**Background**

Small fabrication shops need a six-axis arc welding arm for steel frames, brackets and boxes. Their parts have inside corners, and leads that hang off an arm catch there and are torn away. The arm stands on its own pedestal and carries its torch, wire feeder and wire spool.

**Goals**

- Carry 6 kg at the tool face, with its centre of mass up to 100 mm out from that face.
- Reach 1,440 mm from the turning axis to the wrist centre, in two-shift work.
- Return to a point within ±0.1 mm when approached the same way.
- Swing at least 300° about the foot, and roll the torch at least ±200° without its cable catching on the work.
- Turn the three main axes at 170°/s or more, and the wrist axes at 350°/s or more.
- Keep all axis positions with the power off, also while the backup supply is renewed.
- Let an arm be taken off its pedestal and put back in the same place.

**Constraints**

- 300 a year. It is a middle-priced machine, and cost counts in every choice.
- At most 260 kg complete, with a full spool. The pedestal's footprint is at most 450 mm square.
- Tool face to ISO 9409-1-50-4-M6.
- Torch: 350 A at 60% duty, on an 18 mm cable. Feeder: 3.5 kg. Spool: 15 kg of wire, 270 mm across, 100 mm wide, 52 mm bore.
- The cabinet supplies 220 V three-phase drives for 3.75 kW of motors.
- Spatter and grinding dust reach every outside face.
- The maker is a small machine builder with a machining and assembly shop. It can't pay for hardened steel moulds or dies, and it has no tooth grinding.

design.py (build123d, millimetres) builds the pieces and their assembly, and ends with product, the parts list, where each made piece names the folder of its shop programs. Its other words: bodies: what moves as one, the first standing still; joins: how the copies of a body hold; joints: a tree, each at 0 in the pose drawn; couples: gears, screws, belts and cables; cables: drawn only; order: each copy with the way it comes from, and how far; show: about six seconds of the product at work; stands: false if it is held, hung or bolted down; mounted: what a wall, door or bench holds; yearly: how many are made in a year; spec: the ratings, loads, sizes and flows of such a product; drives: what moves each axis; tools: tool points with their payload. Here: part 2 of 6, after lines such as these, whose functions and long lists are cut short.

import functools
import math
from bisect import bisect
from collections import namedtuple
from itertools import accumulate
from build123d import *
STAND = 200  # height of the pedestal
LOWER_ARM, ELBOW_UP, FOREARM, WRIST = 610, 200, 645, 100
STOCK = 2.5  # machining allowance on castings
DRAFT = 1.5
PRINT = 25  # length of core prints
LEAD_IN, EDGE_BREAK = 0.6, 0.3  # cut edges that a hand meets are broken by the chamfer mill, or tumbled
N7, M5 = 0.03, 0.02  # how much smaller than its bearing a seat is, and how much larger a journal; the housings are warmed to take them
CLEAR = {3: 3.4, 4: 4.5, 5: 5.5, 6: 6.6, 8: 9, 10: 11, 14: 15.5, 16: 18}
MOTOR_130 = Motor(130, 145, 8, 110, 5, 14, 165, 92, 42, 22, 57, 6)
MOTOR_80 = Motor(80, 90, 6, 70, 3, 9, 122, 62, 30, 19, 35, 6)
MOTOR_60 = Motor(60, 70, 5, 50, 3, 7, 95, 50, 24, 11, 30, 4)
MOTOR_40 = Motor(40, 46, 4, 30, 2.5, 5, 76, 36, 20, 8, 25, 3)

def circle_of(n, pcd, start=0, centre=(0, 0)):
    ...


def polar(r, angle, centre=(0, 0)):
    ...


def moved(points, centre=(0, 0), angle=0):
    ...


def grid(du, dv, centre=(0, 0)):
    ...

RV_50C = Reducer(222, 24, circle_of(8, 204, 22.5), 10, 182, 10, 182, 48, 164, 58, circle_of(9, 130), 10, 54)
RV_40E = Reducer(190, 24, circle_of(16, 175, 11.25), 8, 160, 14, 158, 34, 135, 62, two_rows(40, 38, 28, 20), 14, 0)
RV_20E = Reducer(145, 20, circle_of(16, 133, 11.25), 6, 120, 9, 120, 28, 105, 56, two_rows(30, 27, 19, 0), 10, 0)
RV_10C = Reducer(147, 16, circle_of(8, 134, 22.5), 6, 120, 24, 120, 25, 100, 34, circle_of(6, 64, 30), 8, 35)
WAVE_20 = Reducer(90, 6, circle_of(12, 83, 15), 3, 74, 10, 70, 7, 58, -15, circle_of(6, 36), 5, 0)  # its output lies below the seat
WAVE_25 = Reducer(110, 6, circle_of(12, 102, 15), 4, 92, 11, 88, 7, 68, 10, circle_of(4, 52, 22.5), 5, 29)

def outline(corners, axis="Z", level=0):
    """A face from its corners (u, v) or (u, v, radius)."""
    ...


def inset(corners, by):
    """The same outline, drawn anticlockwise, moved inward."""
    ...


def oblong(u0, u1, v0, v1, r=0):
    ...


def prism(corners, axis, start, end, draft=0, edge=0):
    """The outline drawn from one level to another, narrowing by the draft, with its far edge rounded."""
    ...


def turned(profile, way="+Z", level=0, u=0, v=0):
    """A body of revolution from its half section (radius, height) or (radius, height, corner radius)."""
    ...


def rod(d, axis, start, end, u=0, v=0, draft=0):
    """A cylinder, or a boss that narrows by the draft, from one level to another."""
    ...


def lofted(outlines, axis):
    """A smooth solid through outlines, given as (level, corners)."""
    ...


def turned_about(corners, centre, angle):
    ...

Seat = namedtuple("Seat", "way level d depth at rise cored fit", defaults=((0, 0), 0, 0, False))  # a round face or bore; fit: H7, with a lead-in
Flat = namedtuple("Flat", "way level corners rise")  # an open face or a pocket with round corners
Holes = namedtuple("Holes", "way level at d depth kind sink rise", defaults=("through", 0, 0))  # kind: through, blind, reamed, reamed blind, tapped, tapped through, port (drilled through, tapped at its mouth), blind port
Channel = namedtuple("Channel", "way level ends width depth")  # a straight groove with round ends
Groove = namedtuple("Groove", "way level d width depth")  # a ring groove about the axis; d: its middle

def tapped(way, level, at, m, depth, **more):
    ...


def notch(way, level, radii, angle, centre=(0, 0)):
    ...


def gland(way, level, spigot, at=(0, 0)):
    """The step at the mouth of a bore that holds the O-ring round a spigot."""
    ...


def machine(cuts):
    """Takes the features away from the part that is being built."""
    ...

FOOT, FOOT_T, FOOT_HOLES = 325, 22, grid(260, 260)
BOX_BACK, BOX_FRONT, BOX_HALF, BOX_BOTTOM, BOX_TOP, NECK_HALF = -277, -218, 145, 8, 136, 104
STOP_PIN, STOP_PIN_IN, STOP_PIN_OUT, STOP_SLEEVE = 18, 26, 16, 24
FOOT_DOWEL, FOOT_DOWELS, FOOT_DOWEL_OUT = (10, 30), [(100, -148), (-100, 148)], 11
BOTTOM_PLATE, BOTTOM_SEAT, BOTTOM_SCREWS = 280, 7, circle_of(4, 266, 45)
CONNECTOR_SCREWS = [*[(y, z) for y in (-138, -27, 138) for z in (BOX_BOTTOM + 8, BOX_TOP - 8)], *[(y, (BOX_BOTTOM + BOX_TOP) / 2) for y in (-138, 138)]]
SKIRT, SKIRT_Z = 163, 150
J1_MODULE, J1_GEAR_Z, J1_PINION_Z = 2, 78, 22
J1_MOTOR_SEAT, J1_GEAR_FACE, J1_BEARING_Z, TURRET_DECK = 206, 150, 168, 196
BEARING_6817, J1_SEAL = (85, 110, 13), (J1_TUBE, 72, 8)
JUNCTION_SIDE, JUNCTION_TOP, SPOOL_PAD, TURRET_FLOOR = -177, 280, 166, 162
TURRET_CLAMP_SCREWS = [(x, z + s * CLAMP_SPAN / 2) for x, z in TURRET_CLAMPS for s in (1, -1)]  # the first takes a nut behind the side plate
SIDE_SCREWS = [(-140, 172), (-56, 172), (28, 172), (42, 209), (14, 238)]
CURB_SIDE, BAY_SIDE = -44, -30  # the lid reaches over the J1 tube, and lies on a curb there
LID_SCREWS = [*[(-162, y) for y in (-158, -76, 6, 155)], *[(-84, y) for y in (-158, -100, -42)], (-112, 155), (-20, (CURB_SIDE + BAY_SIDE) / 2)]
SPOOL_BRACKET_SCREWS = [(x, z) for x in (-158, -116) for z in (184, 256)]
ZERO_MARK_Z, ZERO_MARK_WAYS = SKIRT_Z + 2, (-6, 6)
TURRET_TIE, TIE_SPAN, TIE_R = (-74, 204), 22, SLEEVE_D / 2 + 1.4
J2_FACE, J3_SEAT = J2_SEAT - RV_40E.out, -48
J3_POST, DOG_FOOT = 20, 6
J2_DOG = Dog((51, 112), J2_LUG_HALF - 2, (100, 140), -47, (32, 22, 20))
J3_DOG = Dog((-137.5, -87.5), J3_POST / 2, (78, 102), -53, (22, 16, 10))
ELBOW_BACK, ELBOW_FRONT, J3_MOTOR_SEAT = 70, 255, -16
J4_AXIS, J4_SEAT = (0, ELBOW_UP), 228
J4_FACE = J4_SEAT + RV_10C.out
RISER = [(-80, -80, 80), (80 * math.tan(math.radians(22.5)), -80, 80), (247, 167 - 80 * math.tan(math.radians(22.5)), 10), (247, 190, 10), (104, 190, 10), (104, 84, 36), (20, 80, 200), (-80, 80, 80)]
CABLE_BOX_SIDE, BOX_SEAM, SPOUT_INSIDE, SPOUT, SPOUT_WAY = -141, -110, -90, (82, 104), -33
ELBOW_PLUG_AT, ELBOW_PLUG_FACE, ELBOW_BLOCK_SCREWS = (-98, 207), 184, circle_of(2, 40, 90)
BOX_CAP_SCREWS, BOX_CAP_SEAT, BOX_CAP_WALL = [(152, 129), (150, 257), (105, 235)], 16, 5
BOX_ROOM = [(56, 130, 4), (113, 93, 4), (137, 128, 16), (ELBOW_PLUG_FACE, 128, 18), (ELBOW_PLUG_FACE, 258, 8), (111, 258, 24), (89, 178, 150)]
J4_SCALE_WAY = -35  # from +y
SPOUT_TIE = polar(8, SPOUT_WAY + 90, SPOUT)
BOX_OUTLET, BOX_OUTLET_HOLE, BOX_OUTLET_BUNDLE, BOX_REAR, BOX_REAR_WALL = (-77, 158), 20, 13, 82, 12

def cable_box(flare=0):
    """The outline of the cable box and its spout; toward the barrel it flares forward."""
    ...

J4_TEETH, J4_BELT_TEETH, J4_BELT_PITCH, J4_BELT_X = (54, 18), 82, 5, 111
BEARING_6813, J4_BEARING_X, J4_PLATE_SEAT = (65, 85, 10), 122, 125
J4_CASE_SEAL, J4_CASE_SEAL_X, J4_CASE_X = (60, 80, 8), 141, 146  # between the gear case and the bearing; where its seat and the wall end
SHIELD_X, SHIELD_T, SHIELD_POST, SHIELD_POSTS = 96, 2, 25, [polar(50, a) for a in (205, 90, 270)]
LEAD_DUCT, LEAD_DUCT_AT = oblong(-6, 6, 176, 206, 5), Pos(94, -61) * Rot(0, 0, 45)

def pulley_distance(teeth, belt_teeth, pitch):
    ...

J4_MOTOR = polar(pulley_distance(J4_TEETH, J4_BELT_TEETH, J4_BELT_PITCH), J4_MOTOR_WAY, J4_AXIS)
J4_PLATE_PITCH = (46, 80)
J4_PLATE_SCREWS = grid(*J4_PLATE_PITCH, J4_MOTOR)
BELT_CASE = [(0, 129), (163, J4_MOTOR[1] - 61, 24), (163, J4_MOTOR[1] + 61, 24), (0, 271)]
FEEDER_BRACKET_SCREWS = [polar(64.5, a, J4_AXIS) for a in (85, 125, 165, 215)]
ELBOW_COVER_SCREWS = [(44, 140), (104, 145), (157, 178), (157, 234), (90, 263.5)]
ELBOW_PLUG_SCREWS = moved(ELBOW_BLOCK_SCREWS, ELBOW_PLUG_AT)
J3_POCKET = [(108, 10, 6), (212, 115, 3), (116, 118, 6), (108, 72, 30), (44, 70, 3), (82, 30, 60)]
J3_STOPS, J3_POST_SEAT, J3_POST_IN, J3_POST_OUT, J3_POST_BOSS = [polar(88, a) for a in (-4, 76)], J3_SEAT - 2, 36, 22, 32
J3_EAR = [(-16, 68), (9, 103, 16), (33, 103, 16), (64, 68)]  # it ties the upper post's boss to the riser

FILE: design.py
ELBOW_CUTS = {
    "J3 face": Seat("-Y", J3_SEAT, 152, 0, rise=STOCK, cored=100),
    "J3 pilot": Seat("-Y", J3_SEAT, RV_20E.spigot + 0.04, RV_20E.spigot_l + 1),
    "J3 gland": gland("-Y", J3_SEAT, RV_20E.spigot),
    "J3 case screws": tapped("-Y", J3_SEAT, RV_20E.holes, 6, 17),
    "stop posts": Holes("-Y", J3_POST_SEAT, J3_STOPS, J3_POST, J3_POST_IN + 1, "reamed blind", J3_POST_BOSS, 2),
    "box face": Flat("-Y", BOX_SEAM, oblong(44, 200, 78, 270), STOCK),
    "cap screws": tapped("-Y", BOX_SEAM, BOX_CAP_SCREWS, 4, 11),
    "J3 grease outlet": Holes("-X", -78, [(-28, 0)], 8, 45, "port", rise=2),
    "J3 motor face": Seat("+Y", J3_MOTOR_SEAT, 116, 0, rise=STOCK),
    "J3 motor pilot": Seat("+Y", J3_MOTOR_SEAT, MOTOR_80.spigot + 0.04, 23),
    "J3 motor gland": gland("+Y", J3_MOTOR_SEAT, MOTOR_80.spigot),
    "J3 motor screws": tapped("+Y", J3_MOTOR_SEAT, circle_of(4, MOTOR_80.pcd, 45), 6, 13),
    "front face": Seat("+X", ELBOW_FRONT, 172, 0, J4_AXIS, 6, 130),
    "J4 face": Seat("+X", ELBOW_FRONT, RV_10C.od + 2, ELBOW_FRONT - J4_SEAT, J4_AXIS, cored=110),
    "J4 pilot": Seat("+X", J4_SEAT, RV_10C.spigot + 0.04, RV_10C.spigot_l + 1, J4_AXIS, cored=100),
    "J4 gland": gland("+X", J4_SEAT, RV_10C.spigot, J4_AXIS),
    "J4 case screws": tapped("+X", J4_SEAT, moved(RV_10C.holes, J4_AXIS), 6, 16),
    "box screws": Holes("+X", ELBOW_PLUG_FACE + 6, ELBOW_PLUG_SCREWS, CLEAR[5], 6, sink=11, rise=7),
    "back face": Flat("-X", ELBOW_BACK, oblong(-82, 175, 118, 284, 10.5), 6),
    "bearing seat": Seat("-X", J4_BEARING_X, BEARING_6813[1] - N7, BEARING_6813[2], J4_AXIS, cored=74, fit=True),
    "seal seat": Seat("-X", J4_BEARING_X + BEARING_6813[2], J4_CASE_SEAL[1], J4_CASE_SEAL_X - J4_BEARING_X - BEARING_6813[2], J4_AXIS, cored=68, fit=True),
    "shield posts": tapped("-X", SHIELD_X + SHIELD_T + SHIELD_POST, moved(SHIELD_POSTS, J4_AXIS), 4, 10, sink=10, rise=2),
    "motor plate face": Flat("-X", J4_PLATE_SEAT, oblong(J4_MOTOR[0] - 39, J4_MOTOR[0] + 39, J4_MOTOR[1] - 49, J4_MOTOR[1] + 49, 10.5), 3),
    "motor plate screws": Holes("-X", J4_PLATE_SEAT, J4_PLATE_SCREWS, 5, 13, "tapped through"),
    "bracket screws": tapped("-X", ELBOW_BACK, FEEDER_BRACKET_SCREWS, 6, 15),
    "cover screws": tapped("-X", ELBOW_BACK, ELBOW_COVER_SCREWS, 4, 10),
    "box outlet": Holes("-X", BOX_REAR, [BOX_OUTLET], BOX_OUTLET_HOLE, BOX_REAR_WALL),
    "grease inlet": Holes("+Z", ELBOW_UP + 72, [(166, 0)], 8, 9, "tapped through"),
    "harness tie": Holes("+Y", SPOUT_INSIDE, circle_of(2, TIE_SPAN, SPOUT_WAY, SPOUT_TIE), CLEAR[6], 7),
}


@functools.cache
def elbow_form():
    flank = [(BOX_SEAM - STOCK, 1.6, 0), (-102, 1.4, 0), (-93, 1.2, 1), (-85, 1, 3.5), (-78, 0.9, 8), (-72, 0.8, 14), (-65, 0.7, 21), (-55, 0.5, 26), (-42, 0.3, 28), (-26, 0, 29), (-10, -0.3, 29.5)]
    with BuildPart() as form:
        add(turned([(0, ELBOW_BACK - 4.5), (72, ELBOW_BACK - STOCK), (72, 190, 40), (80, 212, 20), (80, ELBOW_FRONT + STOCK), (0, ELBOW_FRONT + 4.5)], "+X", 0, *J4_AXIS))
        add(prism(RISER, "Y", 0, J3_SEAT + 3, DRAFT, 6).fuse(prism(RISER, "Y", 0, 32, DRAFT, 5)))
        fillet(form.edges(Select.NEW), 14)
        box = lofted([(y, inset(cable_box(flare), by)) for y, by, flare in flank], "Y")
        add(box.cut(prism([(0, 60), (150, 60), (150, 122), (84, 126, 24), (78, 300), (0, 300)], "Y", SPOUT_INSIDE, 0)))
        add(rod(151, "Y", -30, J3_SEAT - STOCK, draft=DRAFT))
        add([prism(J3_EAR, "Y", 0, y, DRAFT, 3) for y in (J3_SEAT + 2, 14)])
        add([rod(J3_POST_BOSS, "Y", 0, J3_POST_SEAT - 2, *at, DRAFT) for at in J3_STOPS])
        add(prism(BELT_CASE, "X", ELBOW_BACK - 6, 140) & prism([(ELBOW_BACK - 5.5, 0), (139, 0), (136, 170), (ELBOW_BACK - STOCK, 170)], "Z", 100, 300))  # the belt case
    return form.part


@functools.cache
def elbow_cores():
    """The barrel with the belt case and the cable box, and the bay of the J3 motor."""
    with BuildPart() as barrel:
        add(prism(BOX_ROOM, "Y", SPOUT_INSIDE - 5, BOX_SEAM - STOCK - 12))
        add(prism(turned_about(oblong(-27, 27, -PRINT, 20), SPOUT, SPOUT_WAY), "Y", SPOUT_INSIDE - 5.5, BOX_SEAM - STOCK - 11))
        add(prism([(94, 131, 12), (ELBOW_PLUG_FACE, 131, 18), (ELBOW_PLUG_FACE, 257, 4), (112, 257, 24), (94, 185, 100)], "Y", -100, -52).cut(rod(143, "X", 0, 200, *J4_AXIS)))
        add([rod(14, "Y", BOX_SEAM - STOCK, -50, *at) for at in BOX_CAP_SCREWS], mode=Mode.SUBTRACT)
        add(turned([(0, ELBOW_BACK - PRINT - 5), (57, ELBOW_BACK - PRINT - 5), (57, J4_BEARING_X, 4), (38, J4_BEARING_X), (37, J4_CASE_SEAL_X - STOCK), (34, J4_CASE_SEAL_X - STOCK), (34, J4_CASE_X), (45, J4_CASE_X, 3), (49, J4_CASE_X - 6, 3), (64, J4_CASE_X - 6, 5), (64, 192, 5), (57, 202, 5), (57, J4_SEAT + STOCK), (72, J4_SEAT + STOCK), (72, ELBOW_FRONT + PRINT), (0, ELBOW_FRONT + PRINT)], "+X", 0, *J4_AXIS))
        add(prism([(0, 144), (J4_MOTOR[0] + 40, J4_MOTOR[1] - 50, 10), (J4_MOTOR[0] + 40, J4_MOTOR[1] + 50, 10), (0, 256)], "X", ELBOW_BACK - PRINT - 5, J4_BEARING_X))
        add(prism(oblong(J4_MOTOR[0] - 35, J4_MOTOR[0] + 35, J4_MOTOR[1] - 33, J4_MOTOR[1] + 33, 5), "X", J4_BEARING_X - 1, 160))
        add(prism(LEAD_DUCT, "Y", -24, 22).moved(LEAD_DUCT_AT))
    with BuildPart() as bay:
        add(turned([(0, J3_SEAT - PRINT), (56, J3_SEAT - PRINT), (57, J3_SEAT + 7), (0, J3_SEAT + 7)], "+Y"))
        add(turned([(0, J3_MOTOR_SEAT + STOCK), (70, J3_MOTOR_SEAT + STOCK, 5), (72, 32 + PRINT), (0, 32 + PRINT)], "+Y"))
        add(prism(J3_POCKET, "Y", 32 + PRINT, J3_SEAT + 12, 0, 2))
    return barrel.part, bay.part


def make_elbow_housing():
    with BuildPart() as housing:
        add(elbow_form())
        add(elbow_cores(), mode=Mode.SUBTRACT)
        machine(ELBOW_CUTS)
    return housing.part


BOX_CAP_CUTS = {"rim": Flat("+Y", BOX_SEAM, oblong(44, 200, 78, 270), 6),
                "screws": Holes("-Y", BOX_SEAM - BOX_CAP_SEAT, BOX_CAP_SCREWS, CLEAR[4], BOX_CAP_SEAT, sink=9, rise=BOX_SEAM - BOX_CAP_SEAT - CABLE_BOX_SIDE)}


@functools.cache
def box_cap_form():
    return prism(inset(cable_box(), 1.5), "Y", BOX_SEAM + STOCK, CABLE_BOX_SIDE, DRAFT, 12)


@functools.cache
def box_cap_core():
    with BuildPart() as core:
        add(prism(inset(cable_box(), 1.5 + BOX_CAP_WALL), "Y", BOX_SEAM + STOCK + 12, CABLE_BOX_SIDE + BOX_CAP_WALL, DRAFT, 12 - BOX_CAP_WALL))
        add(prism(turned_about(oblong(-27, 27, -12, 22), SPOUT, SPOUT_WAY), "Y", BOX_SEAM + STOCK + 11, CABLE_BOX_SIDE + BOX_CAP_WALL + 1, 0, 5))
        add([rod(14, "Y", CABLE_BOX_SIDE, BOX_SEAM + STOCK, *at, 2) for at in BOX_CAP_SCREWS], mode=Mode.SUBTRACT)
    return core.part


def make_cable_box_cap():
    """It takes half of the spout with it, so that the plugs lie open and the harness is laid in from the side."""
    with BuildPart() as cap:
        add(box_cap_form())
        add(box_cap_core(), mode=Mode.SUBTRACT)
        machine(BOX_CAP_CUTS)
    return cap.part


# ---------------------------------------------------------------- forearm and its covers
FORK_SIDE, FORK_GAP, COVER_SIDE, COVER_WALL = 77, 66, 96, 4
FORK_MIDDLE = 484
ROOT_X, ROOT_INSIDE = ELBOW_FRONT + 2, J4_FACE + 18
FOREARM_SIDE = [(265, -24, 18), (308, -22, 40), (352, 10, 90), (470, -9, 500), (640, -60, 60), (703, -42, 46), (703, 48, 54), (380, 99, 500), (268, 98, 36)]
COVER_SCREWS = [(316, 89), (413, 85), (515, 70), (610, 55), (695, -4), (587, -36), (481, -4), (380, 13), (294, -14)]
ROOT_SECTIONS = [(ROOT_X - STOCK - 2, 75, -75, 75), (276, 74.5, -74, 75), (310, 73, -63, 76), (345, 71, -41, 76), (380, 68, -15, 76), (412, 62, 8, 76)]  # x, half width, bottom, top
J5_AXIS, J5_SEAT, J5_BOSS, J5_PLATE_SEAT, J5_BELT_Y = (FOREARM, 0), 61, 51, 66, 77.5
J5_TEETH, J5_BELT_TEETH, J5_BELT_PITCH, J5_MOTOR_WAY = 30, 232, 3, 167
J5_MOTOR = polar(pulley_distance((J5_TEETH, J5_TEETH), J5_BELT_TEETH, J5_BELT_PITCH), J5_MOTOR_WAY, J5_AXIS)
J5_WINDOW = oblong(J5_MOTOR[0] - 24, J5_MOTOR[0] + 24, 46, 90, 4)
J5_PLATE_SLOTS = [(35, -6), (-35, -6)]
J5_PLATE_SCREWS = moved(J5_PLATE_SLOTS, J5_MOTOR)
J4_TUBE, COVER_SCREW_SEAT, J5_BOSS_D = 32, 10, 104
J4_SPIGOT, J4_FLANGE, J4_FLANGE_T = 34, 42, 4  # of the guard tube
J4_GREASE_GROOVE = 78  # it gathers the old grease from the carrier's crankshafts
J4_OUTLET = polar(J4_GREASE_GROOVE / 2, -60)
# The wrist's leads pass the floor under the J5 motor by a hole with a rubber plug: its two levels, and the bore for each lead
LEAD_HOLE, LEAD_PLUG = oblong(300, 340, -42, -22, 8), (41, 45, 5)
LEADS_IN_FLOOR = [(306, -32, 43, -0.18, 0, 1), (314, -32, 43, -0.18, 0.16, 1), (322, -32, 43, 0.48, -1, 1), (330, -32, 43, 0.48, -1, 1)]  # place and direction
FOREARM_CUTS = {
    "left face": Flat("+Y", FORK_SIDE, oblong(260, 708, -66, 104), STOCK + 1),
    "J5 face": Seat("+Y", FORK_SIDE, WAVE_20.od + 2, FORK_SIDE - J5_SEAT, J5_AXIS, cored=66),
    "J5 pilot": Seat("+Y", J5_SEAT, WAVE_20.spigot + 0.04, J5_SEAT - J5_BOSS + 1, J5_AXIS, cored=66, fit=True),
    "J5 case screws": Holes("+Y", J5_SEAT, moved(WAVE_20.holes, J5_AXIS), 3, J5_SEAT - J5_BOSS, "tapped through"),
    "motor plate screws": tapped("+Y", J5_PLATE_SEAT, J5_PLATE_SCREWS, 4, 9, sink=20, rise=STOCK),
    "left cover screws": tapped("+Y", FORK_SIDE, COVER_SCREWS, 4, 7.5),
    "right face": Flat("-Y", -FORK_SIDE, oblong(260, 708, -66, 104), STOCK + 1),
    "bearing seat": Seat("-Y", -FORK_SIDE, BEARING_6813[1] - N7, FORK_SIDE - FORK_GAP + 1, J5_AXIS, cored=78, fit=True),
    "right cover screws": tapped("-Y", -FORK_SIDE, COVER_SCREWS, 4, 7.5),
    "screw face": Flat("-Z", 40, oblong(ROOT_INSIDE, ROOT_INSIDE + 24, -45, 45, 10.5), 120),
    "root face": Seat("-X", ROOT_X, 160, 0, rise=6, cored=20),
    "carrier pilot": Seat("-X", ROOT_X, RV_10C.carrier + 0.04, J4_FACE - ROOT_X, cored=20, fit=True),
    "tube recess": Seat("-X", J4_FACE, J4_FLANGE + 1, J4_FLANGE_T, cored=24),
    "tube seat": Seat("-X", J4_FACE + J4_FLANGE_T, J4_SPIGOT, 21 - J4_FLANGE_T, cored=24, fit=True),
    "grease groove": Groove("-X", J4_FACE, J4_GREASE_GROOVE, 6, 2),
    "grease outlet": Holes("-X", J4_FACE + 2.5, [J4_OUTLET], 8, ROOT_INSIDE - J4_FACE - 2.5, "tapped through", 9, 2.5),
    "carrier screws": Holes("-X", J4_FACE, RV_10C.out_holes, CLEAR[8], ROOT_INSIDE - J4_FACE),
    "J4 index": notch("-X", ROOT_X, (66, 77), J4_SCALE_WAY),
}


@functools.cache
def forearm_form():
    with BuildPart() as form:
        for x, half, bottom, top in ROOT_SECTIONS:
            with BuildSketch(Plane.YZ.offset(x)), Locations((0, (top + bottom) / 2)):
                Ellipse(half, (top - bottom) / 2 - 0.01)
        loft()
        add(prism([(ROOT_X - STOCK + 0.2, -80), (ROOT_X - STOCK - 1.6, 0), (ROOT_X - STOCK + 0.2, 80), (240, 80), (240, -80)], "Z", -80, 80), mode=Mode.SUBTRACT)
        for s in (1, -1):
            add(prism(inset(FOREARM_SIDE, -1.4), "Y", 0, s * (FORK_SIDE + STOCK), 1))
            # the rooms under the covers
            room = prism(inset(FOREARM_SIDE, 5), "Y", s * (FORK_SIDE + STOCK), s * 62, 3, 2)
            floor = prism([(480, 0), (720, 0), (720, s * 71), (535, s * 71), (480, s * 61)], "Z", -80, 120)
            bosses = [rod(14, "Y", s * 60, s * (FORK_SIDE + STOCK + 1), *at, 3) for at in COVER_SCREWS]
            bosses += [rod(15, "Y", 60, J5_PLATE_SEAT + STOCK, *at, 3) for at in J5_PLATE_SCREWS] if s > 0 else [rod(98, "Y", -60, -FORK_SIDE - STOCK - 1, *J5_AXIS, 3)]
            add(room.cut(floor, *bosses), mode=Mode.SUBTRACT)
    return form.part


@functools.cache
def forearm_cores():
    """The slot for the torch cable and the wrist, and the chamber of the J5 motor."""
    side = [(ROOT_INSIDE + STOCK, 46, 10), (330, 50, 100), (380, 56, 100), (486, 56, 60), (536, FORK_GAP, 60), (735, FORK_GAP)]
    plan = [*[(c[0], -c[1], *c[2:]) for c in side], *side[::-1]]
    with BuildPart() as slot:
        add(prism(plan, "Z", -100, 125))
        add(prism([(260, 41), (412, 41, 24), (440, 135), (260, 135)], "Y", -70, 70), mode=Mode.SUBTRACT)
        add(rod(J5_BOSS_D, "Y", FORK_GAP + 1, J5_BOSS, *J5_AXIS, 3), mode=Mode.SUBTRACT)
        add([rod(J4_TUBE - 2 * STOCK - 1, "X", ROOT_X - PRINT, ROOT_INSIDE + 5), rod(68, "Y", 0, FORK_SIDE + PRINT, *J5_AXIS), rod(80, "Y", 0, -FORK_SIDE - PRINT, *J5_AXIS)])
        add(prism(J5_WINDOW, "Y", -FORK_SIDE - PRINT, FORK_SIDE + PRINT))
        add(prism([(276, 46, 4), (404, 46, 6), (414, 87, 6), (360, 91, 100), (276, 91, 24)], "Y", -54, 52))
        add(prism(LEAD_HOLE, "Z", 30, 50))
    return (slot.part,)


def make_forearm():
    with BuildPart() as forearm:
        add(forearm_form())
        add(forearm_cores(), mode=Mode.SUBTRACT)
        machine(FOREARM_CUTS)
    return forearm.part


def make_lead_plug():
    """Squeezed into the floor under the J5 motor, it keeps dust from the rooms under the covers. It is slit to each hole with a knife"""
    with BuildPart() as plug_part:
        add(prism(inset(LEAD_HOLE, -0.5), "Z", *LEAD_PLUG[:2]))
        add([rod(LEAD_PLUG[2], "Z", -9, 9).moved(Location(Plane(origin=at[:3], z_dir=at[3:]))) for at in LEADS_IN_FLOOR], mode=Mode.SUBTRACT)
    return plug_part.part


def cover_cuts(side):
    inner, outer = ("-Y", "+Y")[::side]
    return {"rim": Flat(inner, side * FORK_SIDE, oblong(260, 708, -66, 104), 6),
            "screws": Holes(outer, side * (FORK_SIDE + COVER_SCREW_SEAT), COVER_SCREWS, CLEAR[4], COVER_SCREW_SEAT, sink=9, rise=COVER_SIDE - FORK_SIDE - COVER_SCREW_SEAT)}


@functools.cache
def cover_form(side):
    return prism(FOREARM_SIDE, "Y", side * (FORK_SIDE - STOCK), side * COVER_SIDE, 2, 14)


@functools.cache
def cover_core(side):
    with BuildPart() as core:
        add(prism(inset(FOREARM_SIDE, COVER_WALL - 0.4), "Y", side * (FORK_SIDE - STOCK - 12), side * (COVER_SIDE - COVER_WALL), 2, 14 - COVER_WALL))
        add([rod(14, "Y", side * COVER_SIDE, side * (FORK_SIDE - STOCK), *at, 3) for at in COVER_SCREWS], mode=Mode.SUBTRACT)
    return core.part


@functools.cache
def make_right_cover():
    with BuildPart() as cover:
        add(cover_form(-1))
        add(cover_core(-1), mode=Mode.SUBTRACT)
        machine(cover_cuts(-1))
    return cover.part


PULLEY_RELIEF, PULLEY_RELIEF_DEPTH = 24, 1.5  # in the left cover's floor, over the hubs of the J5 pulleys
LEFT_COVER_CUTS = {f"{name} pulley relief": Seat("-Y", COVER_SIDE - COVER_WALL, PULLEY_RELIEF, PULLEY_RELIEF_DEPTH, at, 1) for name, at in (("motor", J5_MOTOR), ("input", J5_AXIS))}


def make_left_cover():
    with BuildPart() as cover:
        add(make_right_cover().mirror(Plane.XZ))
        machine(LEFT_COVER_CUTS)
    return cover.part


# ---------------------------------------------------------------- wrist body and its cap
CHEEK_HALF, CHEEK_RIGHT, CHEEK_LEFT, SLOT, CAP_Z = 46, -64, 49, (-13.5, 30), 24
CASE_HALF, CASE_TOP, J6_SEAT = 58, -55, -WRIST + WAVE_25.out
J6_MODULE, J6_GEAR_Z, J6_PINION_Z, J6_MOTOR_SEAT, J6_GEAR_FACE, CASE_ROOF = 1, 52, 26, -53, -71, 6
LINER, LINER_BORE, LINER_END = 28, 26, CASE_TOP - 1  # the torch cable's way through J6
J6_SEAL = (LINER, 35, 4)  # in the gear case's roof, it runs on the liner
# The cable guide lies in a recess on that roof; the rim of its bell mouth reaches into the foot of the right cheek
BELL_THROAT, BELL_R, BELL_RIM, BELL_T, BELL_PLAY, BELL_LIFT, BELL_SLEEVE = 25.4, 5, 1.5, 6, 0.25, 3, (3.2, 6)
BELL_PLAN, BELL_SCREWS = oblong(-CHEEK_HALF, CHEEK_HALF, SLOT[0] + 2 * BELL_PLAY, 25, 8.5), [(s * 37, 17) for s in (1, -1)]
J6_MOTOR = (0, -J6_MODULE * (J6_GEAR_Z + J6_PINION_Z) / 2)
J5_FACE = J5_SEAT + WAVE_20.out
TRUNNION_SCREWS = [polar(27.5, a) for a in (12, 168, 198, 342)]  # uneven, so that the trunnion goes on with its slot upward
LEAD_SLOT, LEAD_SLOT_Y = 12, -FORK_GAP  # the J6 motor's leads slide down it to the trunnion's bore: its width, and how far out it reaches
TRUNNION_PILOT = 42
J5_SCALE_WAY, J5_INDEX_WAY = -24, -11  # about the round of the fork's tip, and about J5 on the wrist
CAP_SCREWS = [(s * 31, J6_MOTOR[1] + 4) for s in (1, -1)]
WRIST_CUTS = {
    "J6 face": Flat("-Z", J6_SEAT, oblong(-70, 70, -76, 70), 6),
    "J6 pilot": Seat("-Z", J6_SEAT, WAVE_25.spigot + 0.04, WAVE_25.spigot_l + 1, cored=80),
    "J6 gland": gland("-Z", J6_SEAT, WAVE_25.spigot),
    "J6 case screws": tapped("-Z", J6_SEAT, WAVE_25.holes, 4, 11.5),
    "seal seat": Seat("-Z", CASE_TOP - CASE_ROOF, *J6_SEAL[1:], fit=True),
    "liner way": Seat("-Z", CASE_TOP - CASE_ROOF, WAVE_25.bore, CASE_ROOF + BELL_T + BELL_LIFT),
    "cap face": Flat("+Z", CAP_Z, oblong(-62, 62, -76, 0), 5),
    "cap screws": tapped("+Z", CAP_Z, CAP_SCREWS, 3, 9),
    "cheek face": Flat("+Z", -30, oblong(-58, 58, SLOT[1] - 22, SLOT[1], 10.5), 76),
    "motor face": Flat("+Z", J6_MOTOR_SEAT, oblong(-21, 21, J6_MOTOR[1] - 21, J6_MOTOR[1] + 21, 6.2), STOCK),
    "motor pilot": Seat("+Z", J6_MOTOR_SEAT, MOTOR_40.spigot + 0.04, 21.5, J6_MOTOR, cored=22),  # it ends above the case screws
    "motor gland": gland("+Z", J6_MOTOR_SEAT, MOTOR_40.spigot, J6_MOTOR),
    "inner motor screw": Holes("+Z", J6_MOTOR_SEAT, [polar(MOTOR_40.pcd / 2, 45, J6_MOTOR)], 4, 8, "tapped through"),
    "outer motor screw": tapped("+Z", J6_MOTOR_SEAT, [polar(MOTOR_40.pcd / 2, 225, J6_MOTOR)], 4, 8.5),
    "guide recess": Flat("+Z", CASE_TOP, inset(BELL_PLAN, -BELL_PLAY), 2),
    "guide screws": tapped("+Z", CASE_TOP, BELL_SCREWS, 3, 6.5),
    "right face": Flat("-Y", CHEEK_RIGHT, oblong(-70, 70, -100, 36), 6),
    "trunnion pilot": Seat("-Y", CHEEK_RIGHT, TRUNNION_PILOT, 4, fit=True),
    "trunnion screws": tapped("-Y", CHEEK_RIGHT, TRUNNION_SCREWS, 4, 11.5),
    "lead slot": Channel("-Y", CHEEK_RIGHT, [(0, 12), (0, CAP_Z + 10)], LEAD_SLOT, 5),
    "left face": Seat("+Y", CHEEK_LEFT, J5_BOSS_D + 4, 0, rise=STOCK),
    "J5 pilot": Seat("+Y", CHEEK_LEFT, WAVE_20.carrier + 0.04, CHEEK_LEFT - J5_FACE, fit=True),
    "J5 screws": Holes("+Y", J5_FACE, WAVE_20.out_holes, CLEAR[5], J5_FACE - SLOT[1]),
    "driver holes": Holes("-Y", CHEEK_RIGHT, WAVE_20.out_holes, 7, SLOT[0] - CHEEK_RIGHT),
    "right index": notch("-Y", CHEEK_RIGHT, (36, 48), J5_INDEX_WAY),
    "left index": notch("+Y", CHEEK_LEFT, (36, 47), J5_INDEX_WAY),
    "grease inlet": Holes("+X", CASE_HALF, [(0, -70)], 6, 20, "port", rise=1),
    "grease outlet": Holes("-X", -CASE_HALF, [(0, -70)], 6, 20, "port", rise=1),
}


@functools.cache
def wrist_form():
    with BuildPart() as form:
        right = [(CHEEK_HALF + 1.2, 0), (-CHEEK_HALF - 1.2, 0), (-CHEEK_HALF, CHEEK_RIGHT - STOCK, 12), (CHEEK_HALF, CHEEK_RIGHT - STOCK, 12)]
        add(prism(right, "Z", CASE_TOP - 10, 40) & prism([(-80, -70), (0, -70), (0, CAP_Z + STOCK + 1.4), (-80, CAP_Z + STOCK)], "X", -60, 60))
        add(prism([(-44, CASE_TOP - 10), (44, CASE_TOP - 10), (44, 44, 44), (-44, 44, 44)], "Y", 0, CHEEK_LEFT + STOCK, 1))
        side = [(CASE_HALF - 0.5, CHEEK_RIGHT - STOCK + 0.5, 20), (CASE_HALF + 1, 0), (CASE_HALF - 0.5, CASE_HALF, 20)]
        case = prism([*side, *[(-c[0], *c[1:]) for c in side[::-1]]], "Z", J6_SEAT - 6, CASE_TOP + 2)
        add(case & prism([(-70, J6_SEAT - STOCK), (0, J6_SEAT - STOCK - 1.3), (70, J6_SEAT - STOCK), (70, CASE_TOP), (0, CASE_TOP + 1.3), (-70, CASE_TOP)], "X", -70, 70))
    return form.part

@functools.cache
def wrist_cores():
    """The slot for the torch cable, the chamber of the J6 motor and the gear case."""
    half = [(CHEEK_HALF + 0.2, SLOT[0], 18), (CHEEK_HALF + 0.2, SLOT[0] - 18), (CHEEK_HALF + 4, SLOT[0] - 22), (75, SLOT[0] - 22), (75, SLOT[1] - STOCK)]
    with BuildPart() as core:
        add(prism([*half, *[(-c[0], *c[1:]) for c in half[::-1]]], "Z", CASE_TOP + 1.5, 70))
        add(prism(oblong(-21.5, 21.5, J6_MOTOR[1] - 21.5, J6_MOTOR[1] + 21.5, 5), "Z", J6_MOTOR_SEAT + STOCK, 70))
        add(prism(oblong(-21.5, 21.5, J6_MOTOR[1], 0), "Z", CAP_Z + 15, 70))
    with BuildPart() as case:
        add(turned([(0, J6_SEAT - PRINT), (42, J6_SEAT - PRINT), (43, J6_SEAT), (43, J6_GEAR_FACE, 5), (33, CASE_TOP - CASE_ROOF, 5), (0, CASE_TOP - CASE_ROOF)]))
        add(rod(24, "Z", J6_SEAT + WAVE_25.spigot_l, J6_MOTOR_SEAT + STOCK, *J6_MOTOR))
    return core.part, case.part


def make_wrist_body():
    with BuildPart() as wrist:
        add(wrist_form())
        add(wrist_cores(), mode=Mode.SUBTRACT)
        machine(WRIST_CUTS)
    return wrist.part


CAP_HOLES = Holes("+Z", CAP_Z + 8, CAP_SCREWS, CLEAR[3], 8, sink=6.5, rise=15)


def make_wrist_cap():
    """Closes the chamber of the J6 motor, and rounds off the right cheek; its tongue closes the slot of the leads."""
    with BuildPart() as cap:
        with BuildSketch(Plane.XZ.offset(-SLOT[0])):
            with BuildLine():
                ThreePointArc((-CHEEK_HALF, CAP_Z), (0, 51), (CHEEK_HALF, CAP_Z))
                Line((CHEEK_HALF, CAP_Z), (-CHEEK_HALF, CAP_Z))
            make_face()
        extrude(amount=SLOT[0] - CHEEK_RIGHT)
        add(prism([(-CHEEK_HALF, CHEEK_RIGHT, 10), (CHEEK_HALF, CHEEK_RIGHT, 10), (CHEEK_HALF, SLOT[0], 18), (-CHEEK_HALF, SLOT[0], 18)], "Z", CAP_Z, 60), mode=Mode.INTERSECT)
        add(prism(oblong(-21.5, 21.5, J6_MOTOR[1] - 21.5, J6_MOTOR[1] + 21.5, 8), "Z", CAP_Z, 44.5, edge=3), mode=Mode.SUBTRACT)
        add(prism(oblong(0.3 - LEAD_SLOT / 2, LEAD_SLOT / 2 - 0.3, 17, 33, 1.5), "Y", CHEEK_RIGHT + 3, LEAD_SLOT_Y + 0.6))
        machine({"screws": CAP_HOLES})
    return cap.part


BELL_CUTS = {"throat": Seat("+Z", BELL_T, BELL_THROAT, BELL_T + 0.5), "sleeve holes": Holes("+Z", BELL_T, BELL_SCREWS, CLEAR[BELL_SLEEVE[1]], BELL_T)}


def bell_plan():
    with BuildSketch(mode=Mode.PRIVATE) as plan:
        add(outline(BELL_PLAN))
        Circle(BELL_THROAT / 2 + BELL_RIM)
        fillet(plan.vertices().sort_by_distance((0, SLOT[0], 0))[:2], 8)
    return plan.face()


def make_j6_cable_guide():
    """The torch cable bears on its bell mouth, clear of the liner's end. It is a wear piece, changed with the cable; its screws tighten on metal sleeves."""
    throat, mouth = BELL_THROAT / 2, BELL_THROAT / 2 + BELL_R + 1
    with BuildPart() as guide:
        extrude(bell_plan(), amount=BELL_T)
        chamfer(guide.faces().sort_by(Axis.Z)[0].edges(), LEAD_IN)
        machine(BELL_CUTS)
        add(turned([(0, 0), (throat + EDGE_BREAK, 0), (throat, EDGE_BREAK), (throat, BELL_T, BELL_R), (mouth, BELL_T), (0, BELL_T + 1)]), mode=Mode.SUBTRACT)
    return guide.part


# ---------------------------------------------------------------- pedestal
PEDESTAL_TOP, PEDESTAL_PLATE, PEDESTAL_T, PEDESTAL_FOOT, PEDESTAL_FOOT_T = 390, 20, 19, 400, 15
PEDESTAL_HOLE, ANCHOR_HOLES, PEDESTAL_EDGE = 200, grid(340, 340), 0.5
COLUMN, COLUMN_WALL, COLUMN_R = 250, 6, 30
COLUMN_L = STAND - PEDESTAL_T - PEDESTAL_FOOT_T


def sheet(corners, thickness, holes=(), windows=()):
    """A flat piece on z = 0. holes: (places, diameter)."""
    with BuildPart() as plate:
        extrude(outline(corners), amount=thickness, dir=(0, 0, 1))
        for places, d in holes:
            with Locations(*places):
                Hole(d / 2)
        for window in windows:
            extrude(outline(window), amount=thickness, dir=(0, 0, 1), mode=Mode.SUBTRACT)
    return plate.part


def square(side, r=0):
    return oblong(-side / 2, side / 2, -side / 2, side / 2, r)


def slot(at, length, d):
    return oblong(at[0] - length / 2, at[0] + length / 2, at[1] - d / 2, at[1] + d / 2, d / 2)


PEDESTAL_TOP_PLAN, PEDESTAL_FOOT_PLAN = square(PEDESTAL_TOP, 25), square(PEDESTAL_FOOT, 20)


def pedestal_plate(corners, thickness, holes=()):
    """Its rim and its middle hole are chamfered on both faces."""
    with BuildPart() as plate:
        add(sheet(corners, thickness, [([(0, 0)], PEDESTAL_HOLE)]))
        chamfer(plate.edges().filter_by(Plane.XY), PEDESTAL_EDGE)
        for places, d in holes:
            with Locations(*places):
                Hole(d / 2)
    return plate.part


def make_pedestal_top():
    """It is faced and reamed after welding; two dowels put the base back in its place."""
    return pedestal_plate(PEDESTAL_TOP_PLAN, PEDESTAL_T, [(FOOT_HOLES, 16), (FOOT_DOWELS, FOOT_DOWEL[0])])


def make_pedestal_column():
    return sheet(square(COLUMN, COLUMN_R), COLUMN_L, windows=[square(COLUMN - 2 * COLUMN_WALL, COLUMN_R - COLUMN_WALL)])


def make_pedestal_foot():
    with BuildPart() as foot:
        add(pedestal_plate(PEDESTAL_FOOT_PLAN, PEDESTAL_FOOT_T))
        with Locations(*[(*at, PEDESTAL_FOOT_T) for at in ANCHOR_HOLES]):
            CounterSinkHole(CLEAR[16] / 2, CLEAR[16] / 2 + PEDESTAL_EDGE, counter_sink_angle=90)
    return foot.part


# ---------------------------------------------------------------- sheet metal
PLATE_T, LID_T, BRACKET_T, SPOOL_BRACKET_T, J4_PLATE_T, J5_PLATE_T = 4, 2, 5, 6, 5, 4
# Housings of size 24B for power and 10B for the encoders, so that neither plug fits the other's socket: place, pitch of the screws
POWER_INLET, ENCODER_INLET, MULTIPOLE_ROWS, LEVER_WIDTH = ((63, 103), 130), ((72, 41), 83), 32, 57
MULTIPOLE_SCREWS = [p for at, pitch in (POWER_INLET, ENCODER_INLET) for p in grid(pitch, MULTIPOLE_ROWS, at)]
WELD_INLET, GAS_INLET = (-27, 98), (-27, 48)
WELD_BODY, WELD_FLANGE, WELD_KEY, WELD_PIN = 30, 38, (4, 2), 13  # panel socket 50-70 of EN 60974-12; the key's width and height
BOARD, BOARD_AT, STANDOFF = (72, 88, 1.6), (-90, 72), 8
HATCH, HATCH_SCREWS = (86, 116), grid(60, 102)  # the board stands on it, and comes out with it
BOARD_HOLES = grid(BOARD[0] - 8, BOARD[1] - 8)
CELL_HOLDERS = [(-26, 26.7), (-26, 6.7)]  # the plus pins of the two AA holders
BOARD_OUTLETS = [(-25 + 9.5 * k, -30) for k in range(6)]
HOLDER_PEGS = [at for pin in CELL_HOLDERS for at in moved([(2.75, 6), (49.23, -6)], pin)]
SIDE_SOCKETS = [(-52, 243), (-26, 243)]  # for signals of the user
SPOOL_AT = (-207, 335)
SPINDLE_SCREWS = circle_of(2, 62, 135)
SPOOL_W, SPOOL_BORE, SPINDLE_FOOT, FELT_T = 100, 52, 16, 4
# The wire guide stands upright on a tab, over the middle of the coil and in line with the wire that leaves it
GUIDE_TAB, GUIDE_SHELF, GUIDE_X, GUIDE_OUT = (-368, -312), 476, -334, SPINDLE_FOOT + SPOOL_W / 2
GUIDE_END, GUIDE_CORNER, GUIDE_HOLE = 18, 10, 12.5
SPOOL_BRACKET = [(GUIDE_TAB[0], 452, 10), (-200, 284, 60), (-174, 268, 20), (-174, 168, 8), (-102, 168, 8), (-102, 276, 30), (-150, 372, 60), (GUIDE_TAB[1], 458, 10)]
LID_FRONT, LID_SKIRT, LID_SKIRT_X, LID_SKIRT_BOTTOM = 38, 29, -96, J1_MOTOR_SEAT + 2
LID = [(LID_SKIRT_X, LID_SKIRT - 3 * LID_T, 1), (LID_SKIRT_X - 3, LID_SKIRT - 3 * LID_T, 1), (LID_SKIRT_X - 3, SPOOL_PAD - 2, 6), (-177, SPOOL_PAD - 2, 10), (-177, JUNCTION_SIDE, 10), (-75, JUNCTION_SIDE, 10),
       (-75, CURB_SIDE - 1, 3), (25, CURB_SIDE - 1, 10), (25, BAY_SIDE + 1, 3), (LID_FRONT, BAY_SIDE + 1, 8)]
J1_LEADS, LID_HOLE = [((-30, -14), 9), ((-62, -14), 6)], 20  # where the J1 motor's two leads pass the lid, and their diameters
FEEDER_SHELF, FEEDER_AT, BRACKET_SIDES, BRACKET_END, BRACKET_TOP = 121, (-80, 0), (-70, 34), -140, 276
SHELF = [(40, BRACKET_SIDES[0], 20), (-10, -32, 20), (BRACKET_END, -32, 10), (BRACKET_END, BRACKET_SIDES[1], 10)]
FEEDER_SCREWS, FEEDER_HOLE, FEEDER_INSULATOR_T = grid(90, 40, FEEDER_AT), 9, 3
FEEDER_FOOT = FEEDER_SHELF + BRACKET_T + FEEDER_INSULATOR_T
TORCH_CABLE, BRACKET_HOLE = 18, 24
TYPE_PLATE_AT = (-249, -BOX_HALF - 2, 77)


def centred(size, at=(0, 0), r=0):
    return oblong(at[0] - size[0] / 2, at[0] + size[0] / 2, at[1] - size[1] / 2, at[1] + size[1] / 2, r)


def make_connector_plate():
    """A notch takes the welding socket's key, against the twist that locks the plug."""
    holes = [(CONNECTOR_SCREWS, CLEAR[5]), (MULTIPOLE_SCREWS + moved(HATCH_SCREWS, BOARD_AT), 4), ([WELD_INLET], WELD_BODY + 0.5), ([GAS_INLET], 12.5)]
    key = centred((WELD_KEY[0] + 0.4, 2 * WELD_KEY[1] + 1), polar(WELD_BODY / 2, -90, WELD_INLET), 0.5)
    windows = [centred((pitch - 18, 35), at, 2) for at, pitch in (POWER_INLET, ENCODER_INLET)]
    return sheet(oblong(-BOX_HALF, BOX_HALF, BOX_BOTTOM, BOX_TOP, 4), PLATE_T, holes, [*windows, key, centred((BOARD[0] + 4, BOARD[1] + 4), BOARD_AT, 2)])


def make_battery_hatch():
    return sheet(centred(HATCH, r=5), PLATE_T, [(HATCH_SCREWS, CLEAR[4]), (BOARD_HOLES, 3)])


def make_type_plate():
    return sheet(oblong(-21, 21, -36, 36, 3), 1)


def make_bottom_plate():
    """The trunks' loops lie on it."""
    return sheet(square(BOTTOM_PLATE, BOTTOM_PLATE / 2), LID_T, [(BOTTOM_SCREWS, CLEAR[4]), (circle_of(4, 236), 6)])


# Each axis has a zero scale on one link and an index on the other; all six meet in the pose as drawn.
# They tell the motor's turn, and the encoder the place within it. Radius of the seat, length, height
NOSE_X, NOSE_Z, NOSE_R = FOREARM_SIDE[5]
NOSE_CENTRE = (NOSE_X - NOSE_R, NOSE_Z + NOSE_R * math.tan(math.atan2(NOSE_X - FOREARM_SIDE[4][0], NOSE_Z - FOREARM_SIDE[4][1]) / 2))
SCALES = {"J1": (SKIRT, 48, 14), "J2": (RV_40E.od / 2, 48, 14), "J3": (RV_20E.od / 2, 36, 10), "J4": (80, 36, 10), "J5": (NOSE_R + 0.25, 36, 10), "J6": (None, 36, 10)}
TICK_PITCH = 5


def scale_ticks(axis):
    """Place and length of each."""
    _, length, height = SCALES[axis]
    return [(length / 2 + TICK_PITCH * k, height - (6 if k else 2)) for k in range(-2, 3)]


def scale_angle(axis):
    radius, length, _ = SCALES[axis]
    return math.degrees(length / (radius + 0.5))


def rolled_scale(axis):
    (radius, length, height), angle = SCALES[axis], scale_angle(axis)
    with BuildPart() as mark:
        revolve(outline(oblong(radius, radius + 1, 0, height), "Y"), Axis.Z, angle)
        add([prism(turned_about(oblong(radius + 0.7, radius + 2, -0.1, 0.1), (0, 0), angle * at / length), "Z", 0, high) for at, high in scale_ticks(axis)], mode=Mode.SUBTRACT)
    return mark.part


def make_zero_mark():
    with BuildPart() as mark:
        add(rolled_scale("J1"))
        add([rod(CLEAR[3], "X", SKIRT - 1, SKIRT + 2, 0, SCALES["J1"][2] / 2).rotate(Axis.Z, scale_angle("J1") / 2 + angle) for angle in ZERO_MARK_WAYS], mode=Mode.SUBTRACT)
    return mark.part


def make_j2_scale():
    return rolled_scale("J2")


def make_j3_scale():
    return rolled_scale("J3")


def make_j4_scale():
    return rolled_scale("J4")


def make_j5_scale():
    return rolled_scale("J5")


def make_j6_scale():
    _, length, height = SCALES["J6"]
    with BuildPart() as mark:
        extrude(outline(oblong(0, length, 0, height)), amount=1)
        add([prism(oblong(at - 0.1, at + 0.1, 0, high), "Z", 0.7, 1) for at, high in scale_ticks("J6")], mode=Mode.SUBTRACT)
    return mark.part


def make_side_plate():
    corners = [(-176, 160, 24), (61, 160, 23), (68, 200, 24), (22, 246, 40), (-46, 318, 10), (-76, 318, 10), (-104, 279, 20), (-176, 279, 8)]
    return sheet(corners, PLATE_T, [(SIDE_SCREWS + TURRET_CLAMP_SCREWS, CLEAR[5]), (SIDE_SOCKETS, 12.5), (circle_of(2, TIE_SPAN, 90, TURRET_TIE), CLEAR[6])])


def lid_flat(end):
    """With the skirt's strip running on to that y."""
    return sheet([*LID, (LID_FRONT, end), (LID_SKIRT_X, end)], LID_T, [(LID_SCREWS + TURRET_PLUG_SCREWS, CLEAR[5]), ([at for at, _ in J1_LEADS], LID_HOLE)])


def make_turret_lid():
    """It roofs the plugs and the J1 tube; its skirt shuts them off from the bay of the J1 motor."""
    t, bottom = LID_T, LID_SKIRT_BOTTOM - JUNCTION_TOP
    with BuildPart() as lid:
        add(lid_flat(LID_SKIRT - 2 * t))
        add(prism([(LID_SKIRT - 2 * t, 0), (LID_SKIRT - t, 0, t), (LID_SKIRT - t, bottom), (LID_SKIRT, bottom), (LID_SKIRT, t, 2 * t), (LID_SKIRT - 2 * t, t)], "X", LID_SKIRT_X, LID_FRONT))
    return lid.part


def spool_bracket_flat(end, radius=0, holes=()):
    """With the tab's strip running on to that height."""
    return sheet([*SPOOL_BRACKET, *[(x, end, radius) for x in GUIDE_TAB[::-1]]], SPOOL_BRACKET_T, [(SPOOL_BRACKET_SCREWS + moved(SPINDLE_SCREWS, SPOOL_AT), CLEAR[8]), *holes])


def make_spool_bracket():
    t, end = SPOOL_BRACKET_T, -GUIDE_OUT - GUIDE_END
    with BuildPart() as bracket:
        add(spool_bracket_flat(GUIDE_SHELF - t))
        add(prism([(GUIDE_SHELF - t, 0), (GUIDE_SHELF, 0, t), (GUIDE_SHELF, end), (GUIDE_SHELF + t, end), (GUIDE_SHELF + t, t, 2 * t), (GUIDE_SHELF - t, t)], "X", *GUIDE_TAB))
        fillet(bracket.edges().filter_by(Axis.Y).group_by(Axis.Z)[0], GUIDE_CORNER)
        machine({"guide": Holes("-Y", GUIDE_SHELF, [(GUIDE_X, -GUIDE_OUT)], GUIDE_HOLE, t)})
    return bracket.part


def make_spool_washer():
    return sheet(square(72, 36), PLATE_T, [([(0, 0)], CLEAR[8])])


def make_elbow_cover():
    corners = [(-71, 129, 71), (0, 129), *BELT_CASE[1:3], (0, 271), (-71, 271, 71)]
    return sheet(corners, LID_T, [(ELBOW_COVER_SCREWS, CLEAR[4]), (FEEDER_BRACKET_SCREWS, CLEAR[6]), ([J4_AXIS], BRACKET_HOLE)])


SHIELD_R, SHIELD_FENCE, SHIELD_FENCE_H, SHIELD_SIDES = 55, 62, 23, (-49.5, 54)


def shield_flat(end):
    """With the fence's strip running on to that x."""
    r, bend, (low, high) = SHIELD_R, SHIELD_FENCE - 3 * SHIELD_T, SHIELD_SIDES
    return sheet([(-r, -r, r), (0, -r), (bend, low), (end, low), (end, high), (bend, high), (0, r), (-r, r, r)], SHIELD_T, [(SHIELD_POSTS, CLEAR[4]), ([(0, 0)], J4_TUBE + 3)])


def make_lead_shield():
    """It covers the large J4 pulley, and its fence shuts the wrist's leads off from the small one."""
    t, x = SHIELD_T, SHIELD_FENCE
    with BuildPart() as shield:
        add(shield_flat(x - 2 * t))
        add(prism([(x - 2 * t, 0), (x - t, 0, t), (x - t, -SHIELD_FENCE_H), (x, -SHIELD_FENCE_H), (x, t, 2 * t), (x - 2 * t, t)], "Y", *SHIELD_SIDES))
    return shield.part


def make_j4_motor_plate():
    """Its slots tension the belt."""
    return sheet(oblong(-35, 35, -48, 48, 10), J4_PLATE_T, [([(0, 0)], MOTOR_60.spigot + 0.2), (circle_of(4, MOTOR_60.pcd, 45), 5)], [slot(at, 9.5, CLEAR[5]) for at in grid(*J4_PLATE_PITCH)])


def make_j5_motor_plate():
    """Its slots tension the belt."""
    corners = [(-44, -14, 5), (-24, -22, 5), (24, -22, 5), (44, -14, 5), (44, 2, 5), (23, 21, 4), (-23, 21, 4), (-26, 2, 3), (-44, 2, 5)]
    return sheet(corners, J5_PLATE_T, [([(0, 0)], MOTOR_40.spigot + 0.2), (circle_of(2, MOTOR_40.pcd, 45), 4)], [slot(at, 8.5, CLEAR[4]) for at in J5_PLATE_SLOTS])


def make_feeder_bracket():
    face, t = ELBOW_BACK - LID_T, BRACKET_T
    profile = [(face, BRACKET_TOP), (face - t, BRACKET_TOP), (face - t, FEEDER_SHELF + t, t), (BRACKET_END, FEEDER_SHELF + t), (BRACKET_END, FEEDER_SHELF), (face, FEEDER_SHELF, 2 * t)]
    with BuildPart() as bracket:
        add(prism(profile, "Y", *BRACKET_SIDES))
        fillet(bracket.edges().filter_by(Axis.X).group_by(Axis.Z)[-1], 10)
        add(prism([(face, BRACKET_SIDES[0]), (face, BRACKET_SIDES[1]), *SHELF[::-1]], "Z", FEEDER_SHELF, BRACKET_TOP), mode=Mode.INTERSECT)
        machine({"screws": Holes("+X", face, FEEDER_BRACKET_SCREWS, CLEAR[6], t), "cable": Holes("+X", face, [J4_AXIS], BRACKET_HOLE, t), "feeder": Holes("-Z", FEEDER_SHELF, FEEDER_SCREWS, FEEDER_HOLE, t)})
    return bracket.part


# ---------------------------------------------------------------- stops
# At full speed and reach J1 brings 350 J: its pin bends at about 70 kN and shears at 150, so it stops the arm within 5 mm, and is then replaced.
# J2 brings 240 J. Its pad of polyurethane, 90 Shore A, takes 195 in 13 mm and the arm's own spring the rest, at 55 kN; the lugs' roots then see 130 MPa of their 320, and the dog's 60 of 165.
# J3 brings 51 J. Its pad takes 30 in 7 mm and the arm's spring the rest, at 28 kN; the post then sees 600 MPa of its 750, and its seat 240 of 280.
def stop_pad(dog):
    return sheet(centred(dog.pad), dog.pad[2])


def make_stop_pad():
    return stop_pad(J2_DOG)


def make_j3_stop_pad():
    return stop_pad(J3_DOG)


J3_POST_R = J3_POST / 2 + 0.025
J3_POST_SECTION = [(0, -J3_POST_IN), (J3_POST_R - 0.5, -J3_POST_IN), (J3_POST_R, 1.5 - J3_POST_IN), (J3_POST_R, J3_POST_OUT - 1), (J3_POST_R - 1, J3_POST_OUT), (0, J3_POST_OUT)]
J3_POST_THREAD = tapped("+Z", J3_POST_OUT, [(0, 0)], 8, 10)  # for a puller


def make_j3_stop_post():
    with BuildPart() as post:
        add(turned(J3_POST_SECTION))
        machine({"puller": J3_POST_THREAD})
    return post.part


STOP_PIN_R = STOP_PIN / 2 + 0.025
STOP_PIN_SECTION = [(0, -STOP_PIN_IN), (STOP_PIN_R - 0.5, -STOP_PIN_IN), (STOP_PIN_R, 1.5 - STOP_PIN_IN), (STOP_PIN_R, STOP_PIN_OUT - 1), (STOP_PIN_R - 1, STOP_PIN_OUT), (0, STOP_PIN_OUT)]


def make_j1_stop_pin():
    with BuildPart() as pin:
        add(turned(STOP_PIN_SECTION))
    return pin.part


# ---------------------------------------------------------------- gears, sleeves and flanges: half sections (radius, height)
BACKLASH = 0.06  # of the module
# The teeth are hobbed and case-hardened; their flanks are not ground after
J1_GEAR_W, J1_PINION_W, J6_GEAR_W = 16, 18, 8
J1_INPUT, J1_INPUT_HOLES = 80, circle_of(6, 68)
J4_INPUT, J4_INPUT_HOLES, J4_INPUT_X = 52, circle_of(6, 43), 190
J6_INPUT, J6_INPUT_HOLES = 45, circle_of(6, 37)


def tip(module, teeth):
    return module * (teeth / 2 + 1)


def chamfered(profile):
    """The half section with a chamfer at each corner that has a third number."""
    out = []
    for k, c in enumerate(profile):
        p = Vector(*c[:2])
        out += [tuple(p + (Vector(*profile[(k + s) % len(profile)][:2]) - p).normalized() * c[2])[:2] for s in (-1, 1)] if len(c) > 2 else [c]
    return out


def j1_gear_section(stock=0):
    r, seat, pilot = tip(J1_MODULE, J1_GEAR_Z), (BEARING_6817[0] + M5) / 2 + stock, J1_INPUT / 2 + 0.01 - stock
    low, top = J1_BEARING_Z - J1_GEAR_FACE, J1_BEARING_Z + BEARING_6817[2] - J1_GEAR_FACE
    return chamfered([(RV_50C.bore / 2, 0), (pilot, 0), (pilot, -3, 0.5), (r, -3), (r, J1_GEAR_W - 3), (46, J1_GEAR_W - 3), (46, low), (seat, low), (seat, top - 0.5, 0.8), (RV_50C.bore / 2, top - 0.5, 0.5)])


def pinion_section(module, teeth, width, bore, hub, length, stock=0):
    r = bore / 2 + 0.005 - stock
    return chamfered([(r, 0, 0.4), (tip(module, teeth), 0), (tip(module, teeth), width), (hub / 2, width), (hub / 2, length, 0.5), (r, length, 0.4)])


def j6_gear_section(stock=0):
    r, pilot = tip(J6_MODULE, J6_GEAR_Z), J6_INPUT / 2 + 0.01 - stock
    return chamfered([(WAVE_25.bore / 2, 0), (pilot, 0), (pilot, -1.5, 0.3), (r, -1.5), (r, J6_GEAR_W - 1.5), (WAVE_25.bore / 2, J6_GEAR_W - 1.5, 0.3)])


J1_PINION = (J1_MODULE, J1_PINION_Z, J1_PINION_W, MOTOR_130.shaft, 38, 48)
J6_PINION = (J6_MODULE, J6_PINION_Z, J6_GEAR_W + 1, MOTOR_40.shaft, 18, 16)
J1_GEAR_HOLES = Holes("+Z", 10, J1_INPUT_HOLES, CLEAR[5], 10, sink=9.5, rise=21)
J6_GEAR_HOLES = Holes("+Z", 3.3, J6_INPUT_HOLES, CLEAR[3], 3.3, sink=6, rise=3.2)
J1_SET_SCREW, J6_SET_SCREW = (6, 35), (3, 12.5)  # thread, height
KEY_DEPTH = {6: 2.8, 4: 1.8, 3: 1.4}  # in the hub, DIN 6885


def gear_outline(module, teeth):
    """Involute teeth of 20 degrees with round roots; one tooth lies on x."""
    pitch, alpha = module * teeth / 2, math.radians(20)
    base, involute = pitch * math.cos(alpha), lambda a: math.tan(a) - a
    half = lambda r: math.degrees((math.pi / 2 - BACKLASH) / teeth + involute(alpha) - involute(math.acos(min(base / r, 1))))
    low, top, root = max(pitch - 0.8 * module, base), pitch + module + 0.02, pitch - 1.25 * module
    middle, step, edges = (low + top) / 2, 360 / teeth, []
    for k in range(teeth):
        flank = lambda s: [polar(r, k * step + s * half(r)) for r in (low, middle, top)]
        edges += [Edge.make_three_point_arc(*flank(-1)), Edge.make_line(flank(-1)[2], flank(1)[2]), Edge.make_three_point_arc(*flank(1)[::-1]),
                  Edge.make_three_point_arc(flank(1)[0], polar(root, (k + 0.5) * step), polar(low, (k + 1) * step - half(low)))]
    return Face(Wire(edges))


def gear_gaps(module, teeth, start, end):
    return Solid.extrude(Face(Wire.make_circle(tip(module, teeth) + 2)).cut(gear_outline(module, teeth)).faces()[0], (0, 0, end - start)).moved(Pos(0, 0, start))


def keyway(bore, key, start, end):
    return prism(oblong(0, bore / 2 + KEY_DEPTH[key], -key / 2, key / 2), "Z", start, end)


def make_j1_gear():
    with BuildPart() as gear:
        add(turned(j1_gear_section()))
        add(gear_gaps(J1_MODULE, J1_GEAR_Z, -3, J1_GEAR_W - 3), mode=Mode.SUBTRACT)
        machine({"screws": J1_GEAR_HOLES})
    return gear.part


def make_j6_gear():
    with BuildPart() as gear:
        add(turned(j6_gear_section()))
        add(gear_gaps(J6_MODULE, J6_GEAR_Z, -1.5, J6_GEAR_W - 1.5), mode=Mode.SUBTRACT)
        machine({"screws": J6_GEAR_HOLES})
    return gear.part


def pinion(sizes, key, set_screw):
    module, teeth, width, bore, hub, length = sizes
    with BuildPart() as gear:
        add(turned(pinion_section(*sizes)))
        add([gear_gaps(module, teeth, 0, width), keyway(bore, key, 0, length), rod(set_screw[0], "X", 0, -hub, 0, set_screw[1])], mode=Mode.SUBTRACT)
    return gear.part


def make_j1_pinion():
    return pinion(J1_PINION, MOTOR_130.key, J1_SET_SCREW)


def make_j6_pinion():
    return pinion(J6_PINION, MOTOR_40.key, J6_SET_SCREW)


# HTD belts: pitch -> pitch line above the pulley, back of the belt, and the groove's depth, root radius and tip radius
HTD, HTD_FLANK = {5: (0.57, 1.1, 2.2, 1.6, 0.5), 3: (0.38, 0.8, 1.28, 0.91, 0.3)}, 7


def pulley_r(pitch, teeth):
    return round(pitch * teeth / (2 * math.pi) - HTD[pitch][0], 2)


def groove_side(pitch, teeth, tool=0):
    """One side of the HTD groove that lies on x, or the path of a tool of that radius beside it: the centres of the root and of the tip, and the two ends of the flank, and the tip's end on the rim."""
    r, (_, _, depth, root, tip) = pulley_r(pitch, teeth), HTD[pitch]
    middle, along, across = Vector(r - depth + root, 0), Vector(polar(1, HTD_FLANK)), Vector(polar(1, HTD_FLANK + 90))
    beside = middle + across * (root + tip)
    centre = beside + along * (math.sqrt((r - tip) ** 2 - beside.dot(across) ** 2) - beside.dot(along))
    return middle, centre, middle + across * (root - tool), centre - across * (tip + tool), centre * ((r + tool) / (r - tip))


def pulley_grooves(pitch, teeth, start, end):
    _, _, low, high, rim = groove_side(pitch, teeth)
    with BuildSketch(mode=Mode.PRIVATE) as groove:
        with BuildLine():
            flank = Line(low, high)
            side = [flank, TangentArc(high, rim, tangent=high - low), Line(rim, rim + Vector(1, 0))]
            mirror(side, Plane.XZ)
            ThreePointArc(low, (pulley_r(pitch, teeth) - HTD[pitch][2], 0), (low.X, -low.Y))
            Line((rim.X + 1, rim.Y), (rim.X + 1, -rim.Y))
        make_face()
    gap = Solid.extrude(groove.face(), (0, 0, end - start))
    return [gap.moved(Pos(0, 0, start) * Rot(0, 0, 360 * k / teeth)) for k in range(teeth)]


JOURNAL_6813 = (BEARING_6813[0] + M5) / 2
J4_SEAL = (J4_TUBE, 56, 10)  # it runs on the tube, and closes the wet bore
SLEEVE_TEETH_W = 17  # z runs back from the reducer's input
SLEEVE_L, SLEEVE_SHOULDER = J4_INPUT_X - J4_BELT_X + SLEEVE_TEETH_W / 2, J4_INPUT_X - J4_BEARING_X
J4_SEAL_Z = SLEEVE_L - J4_SEAL[2] - 1
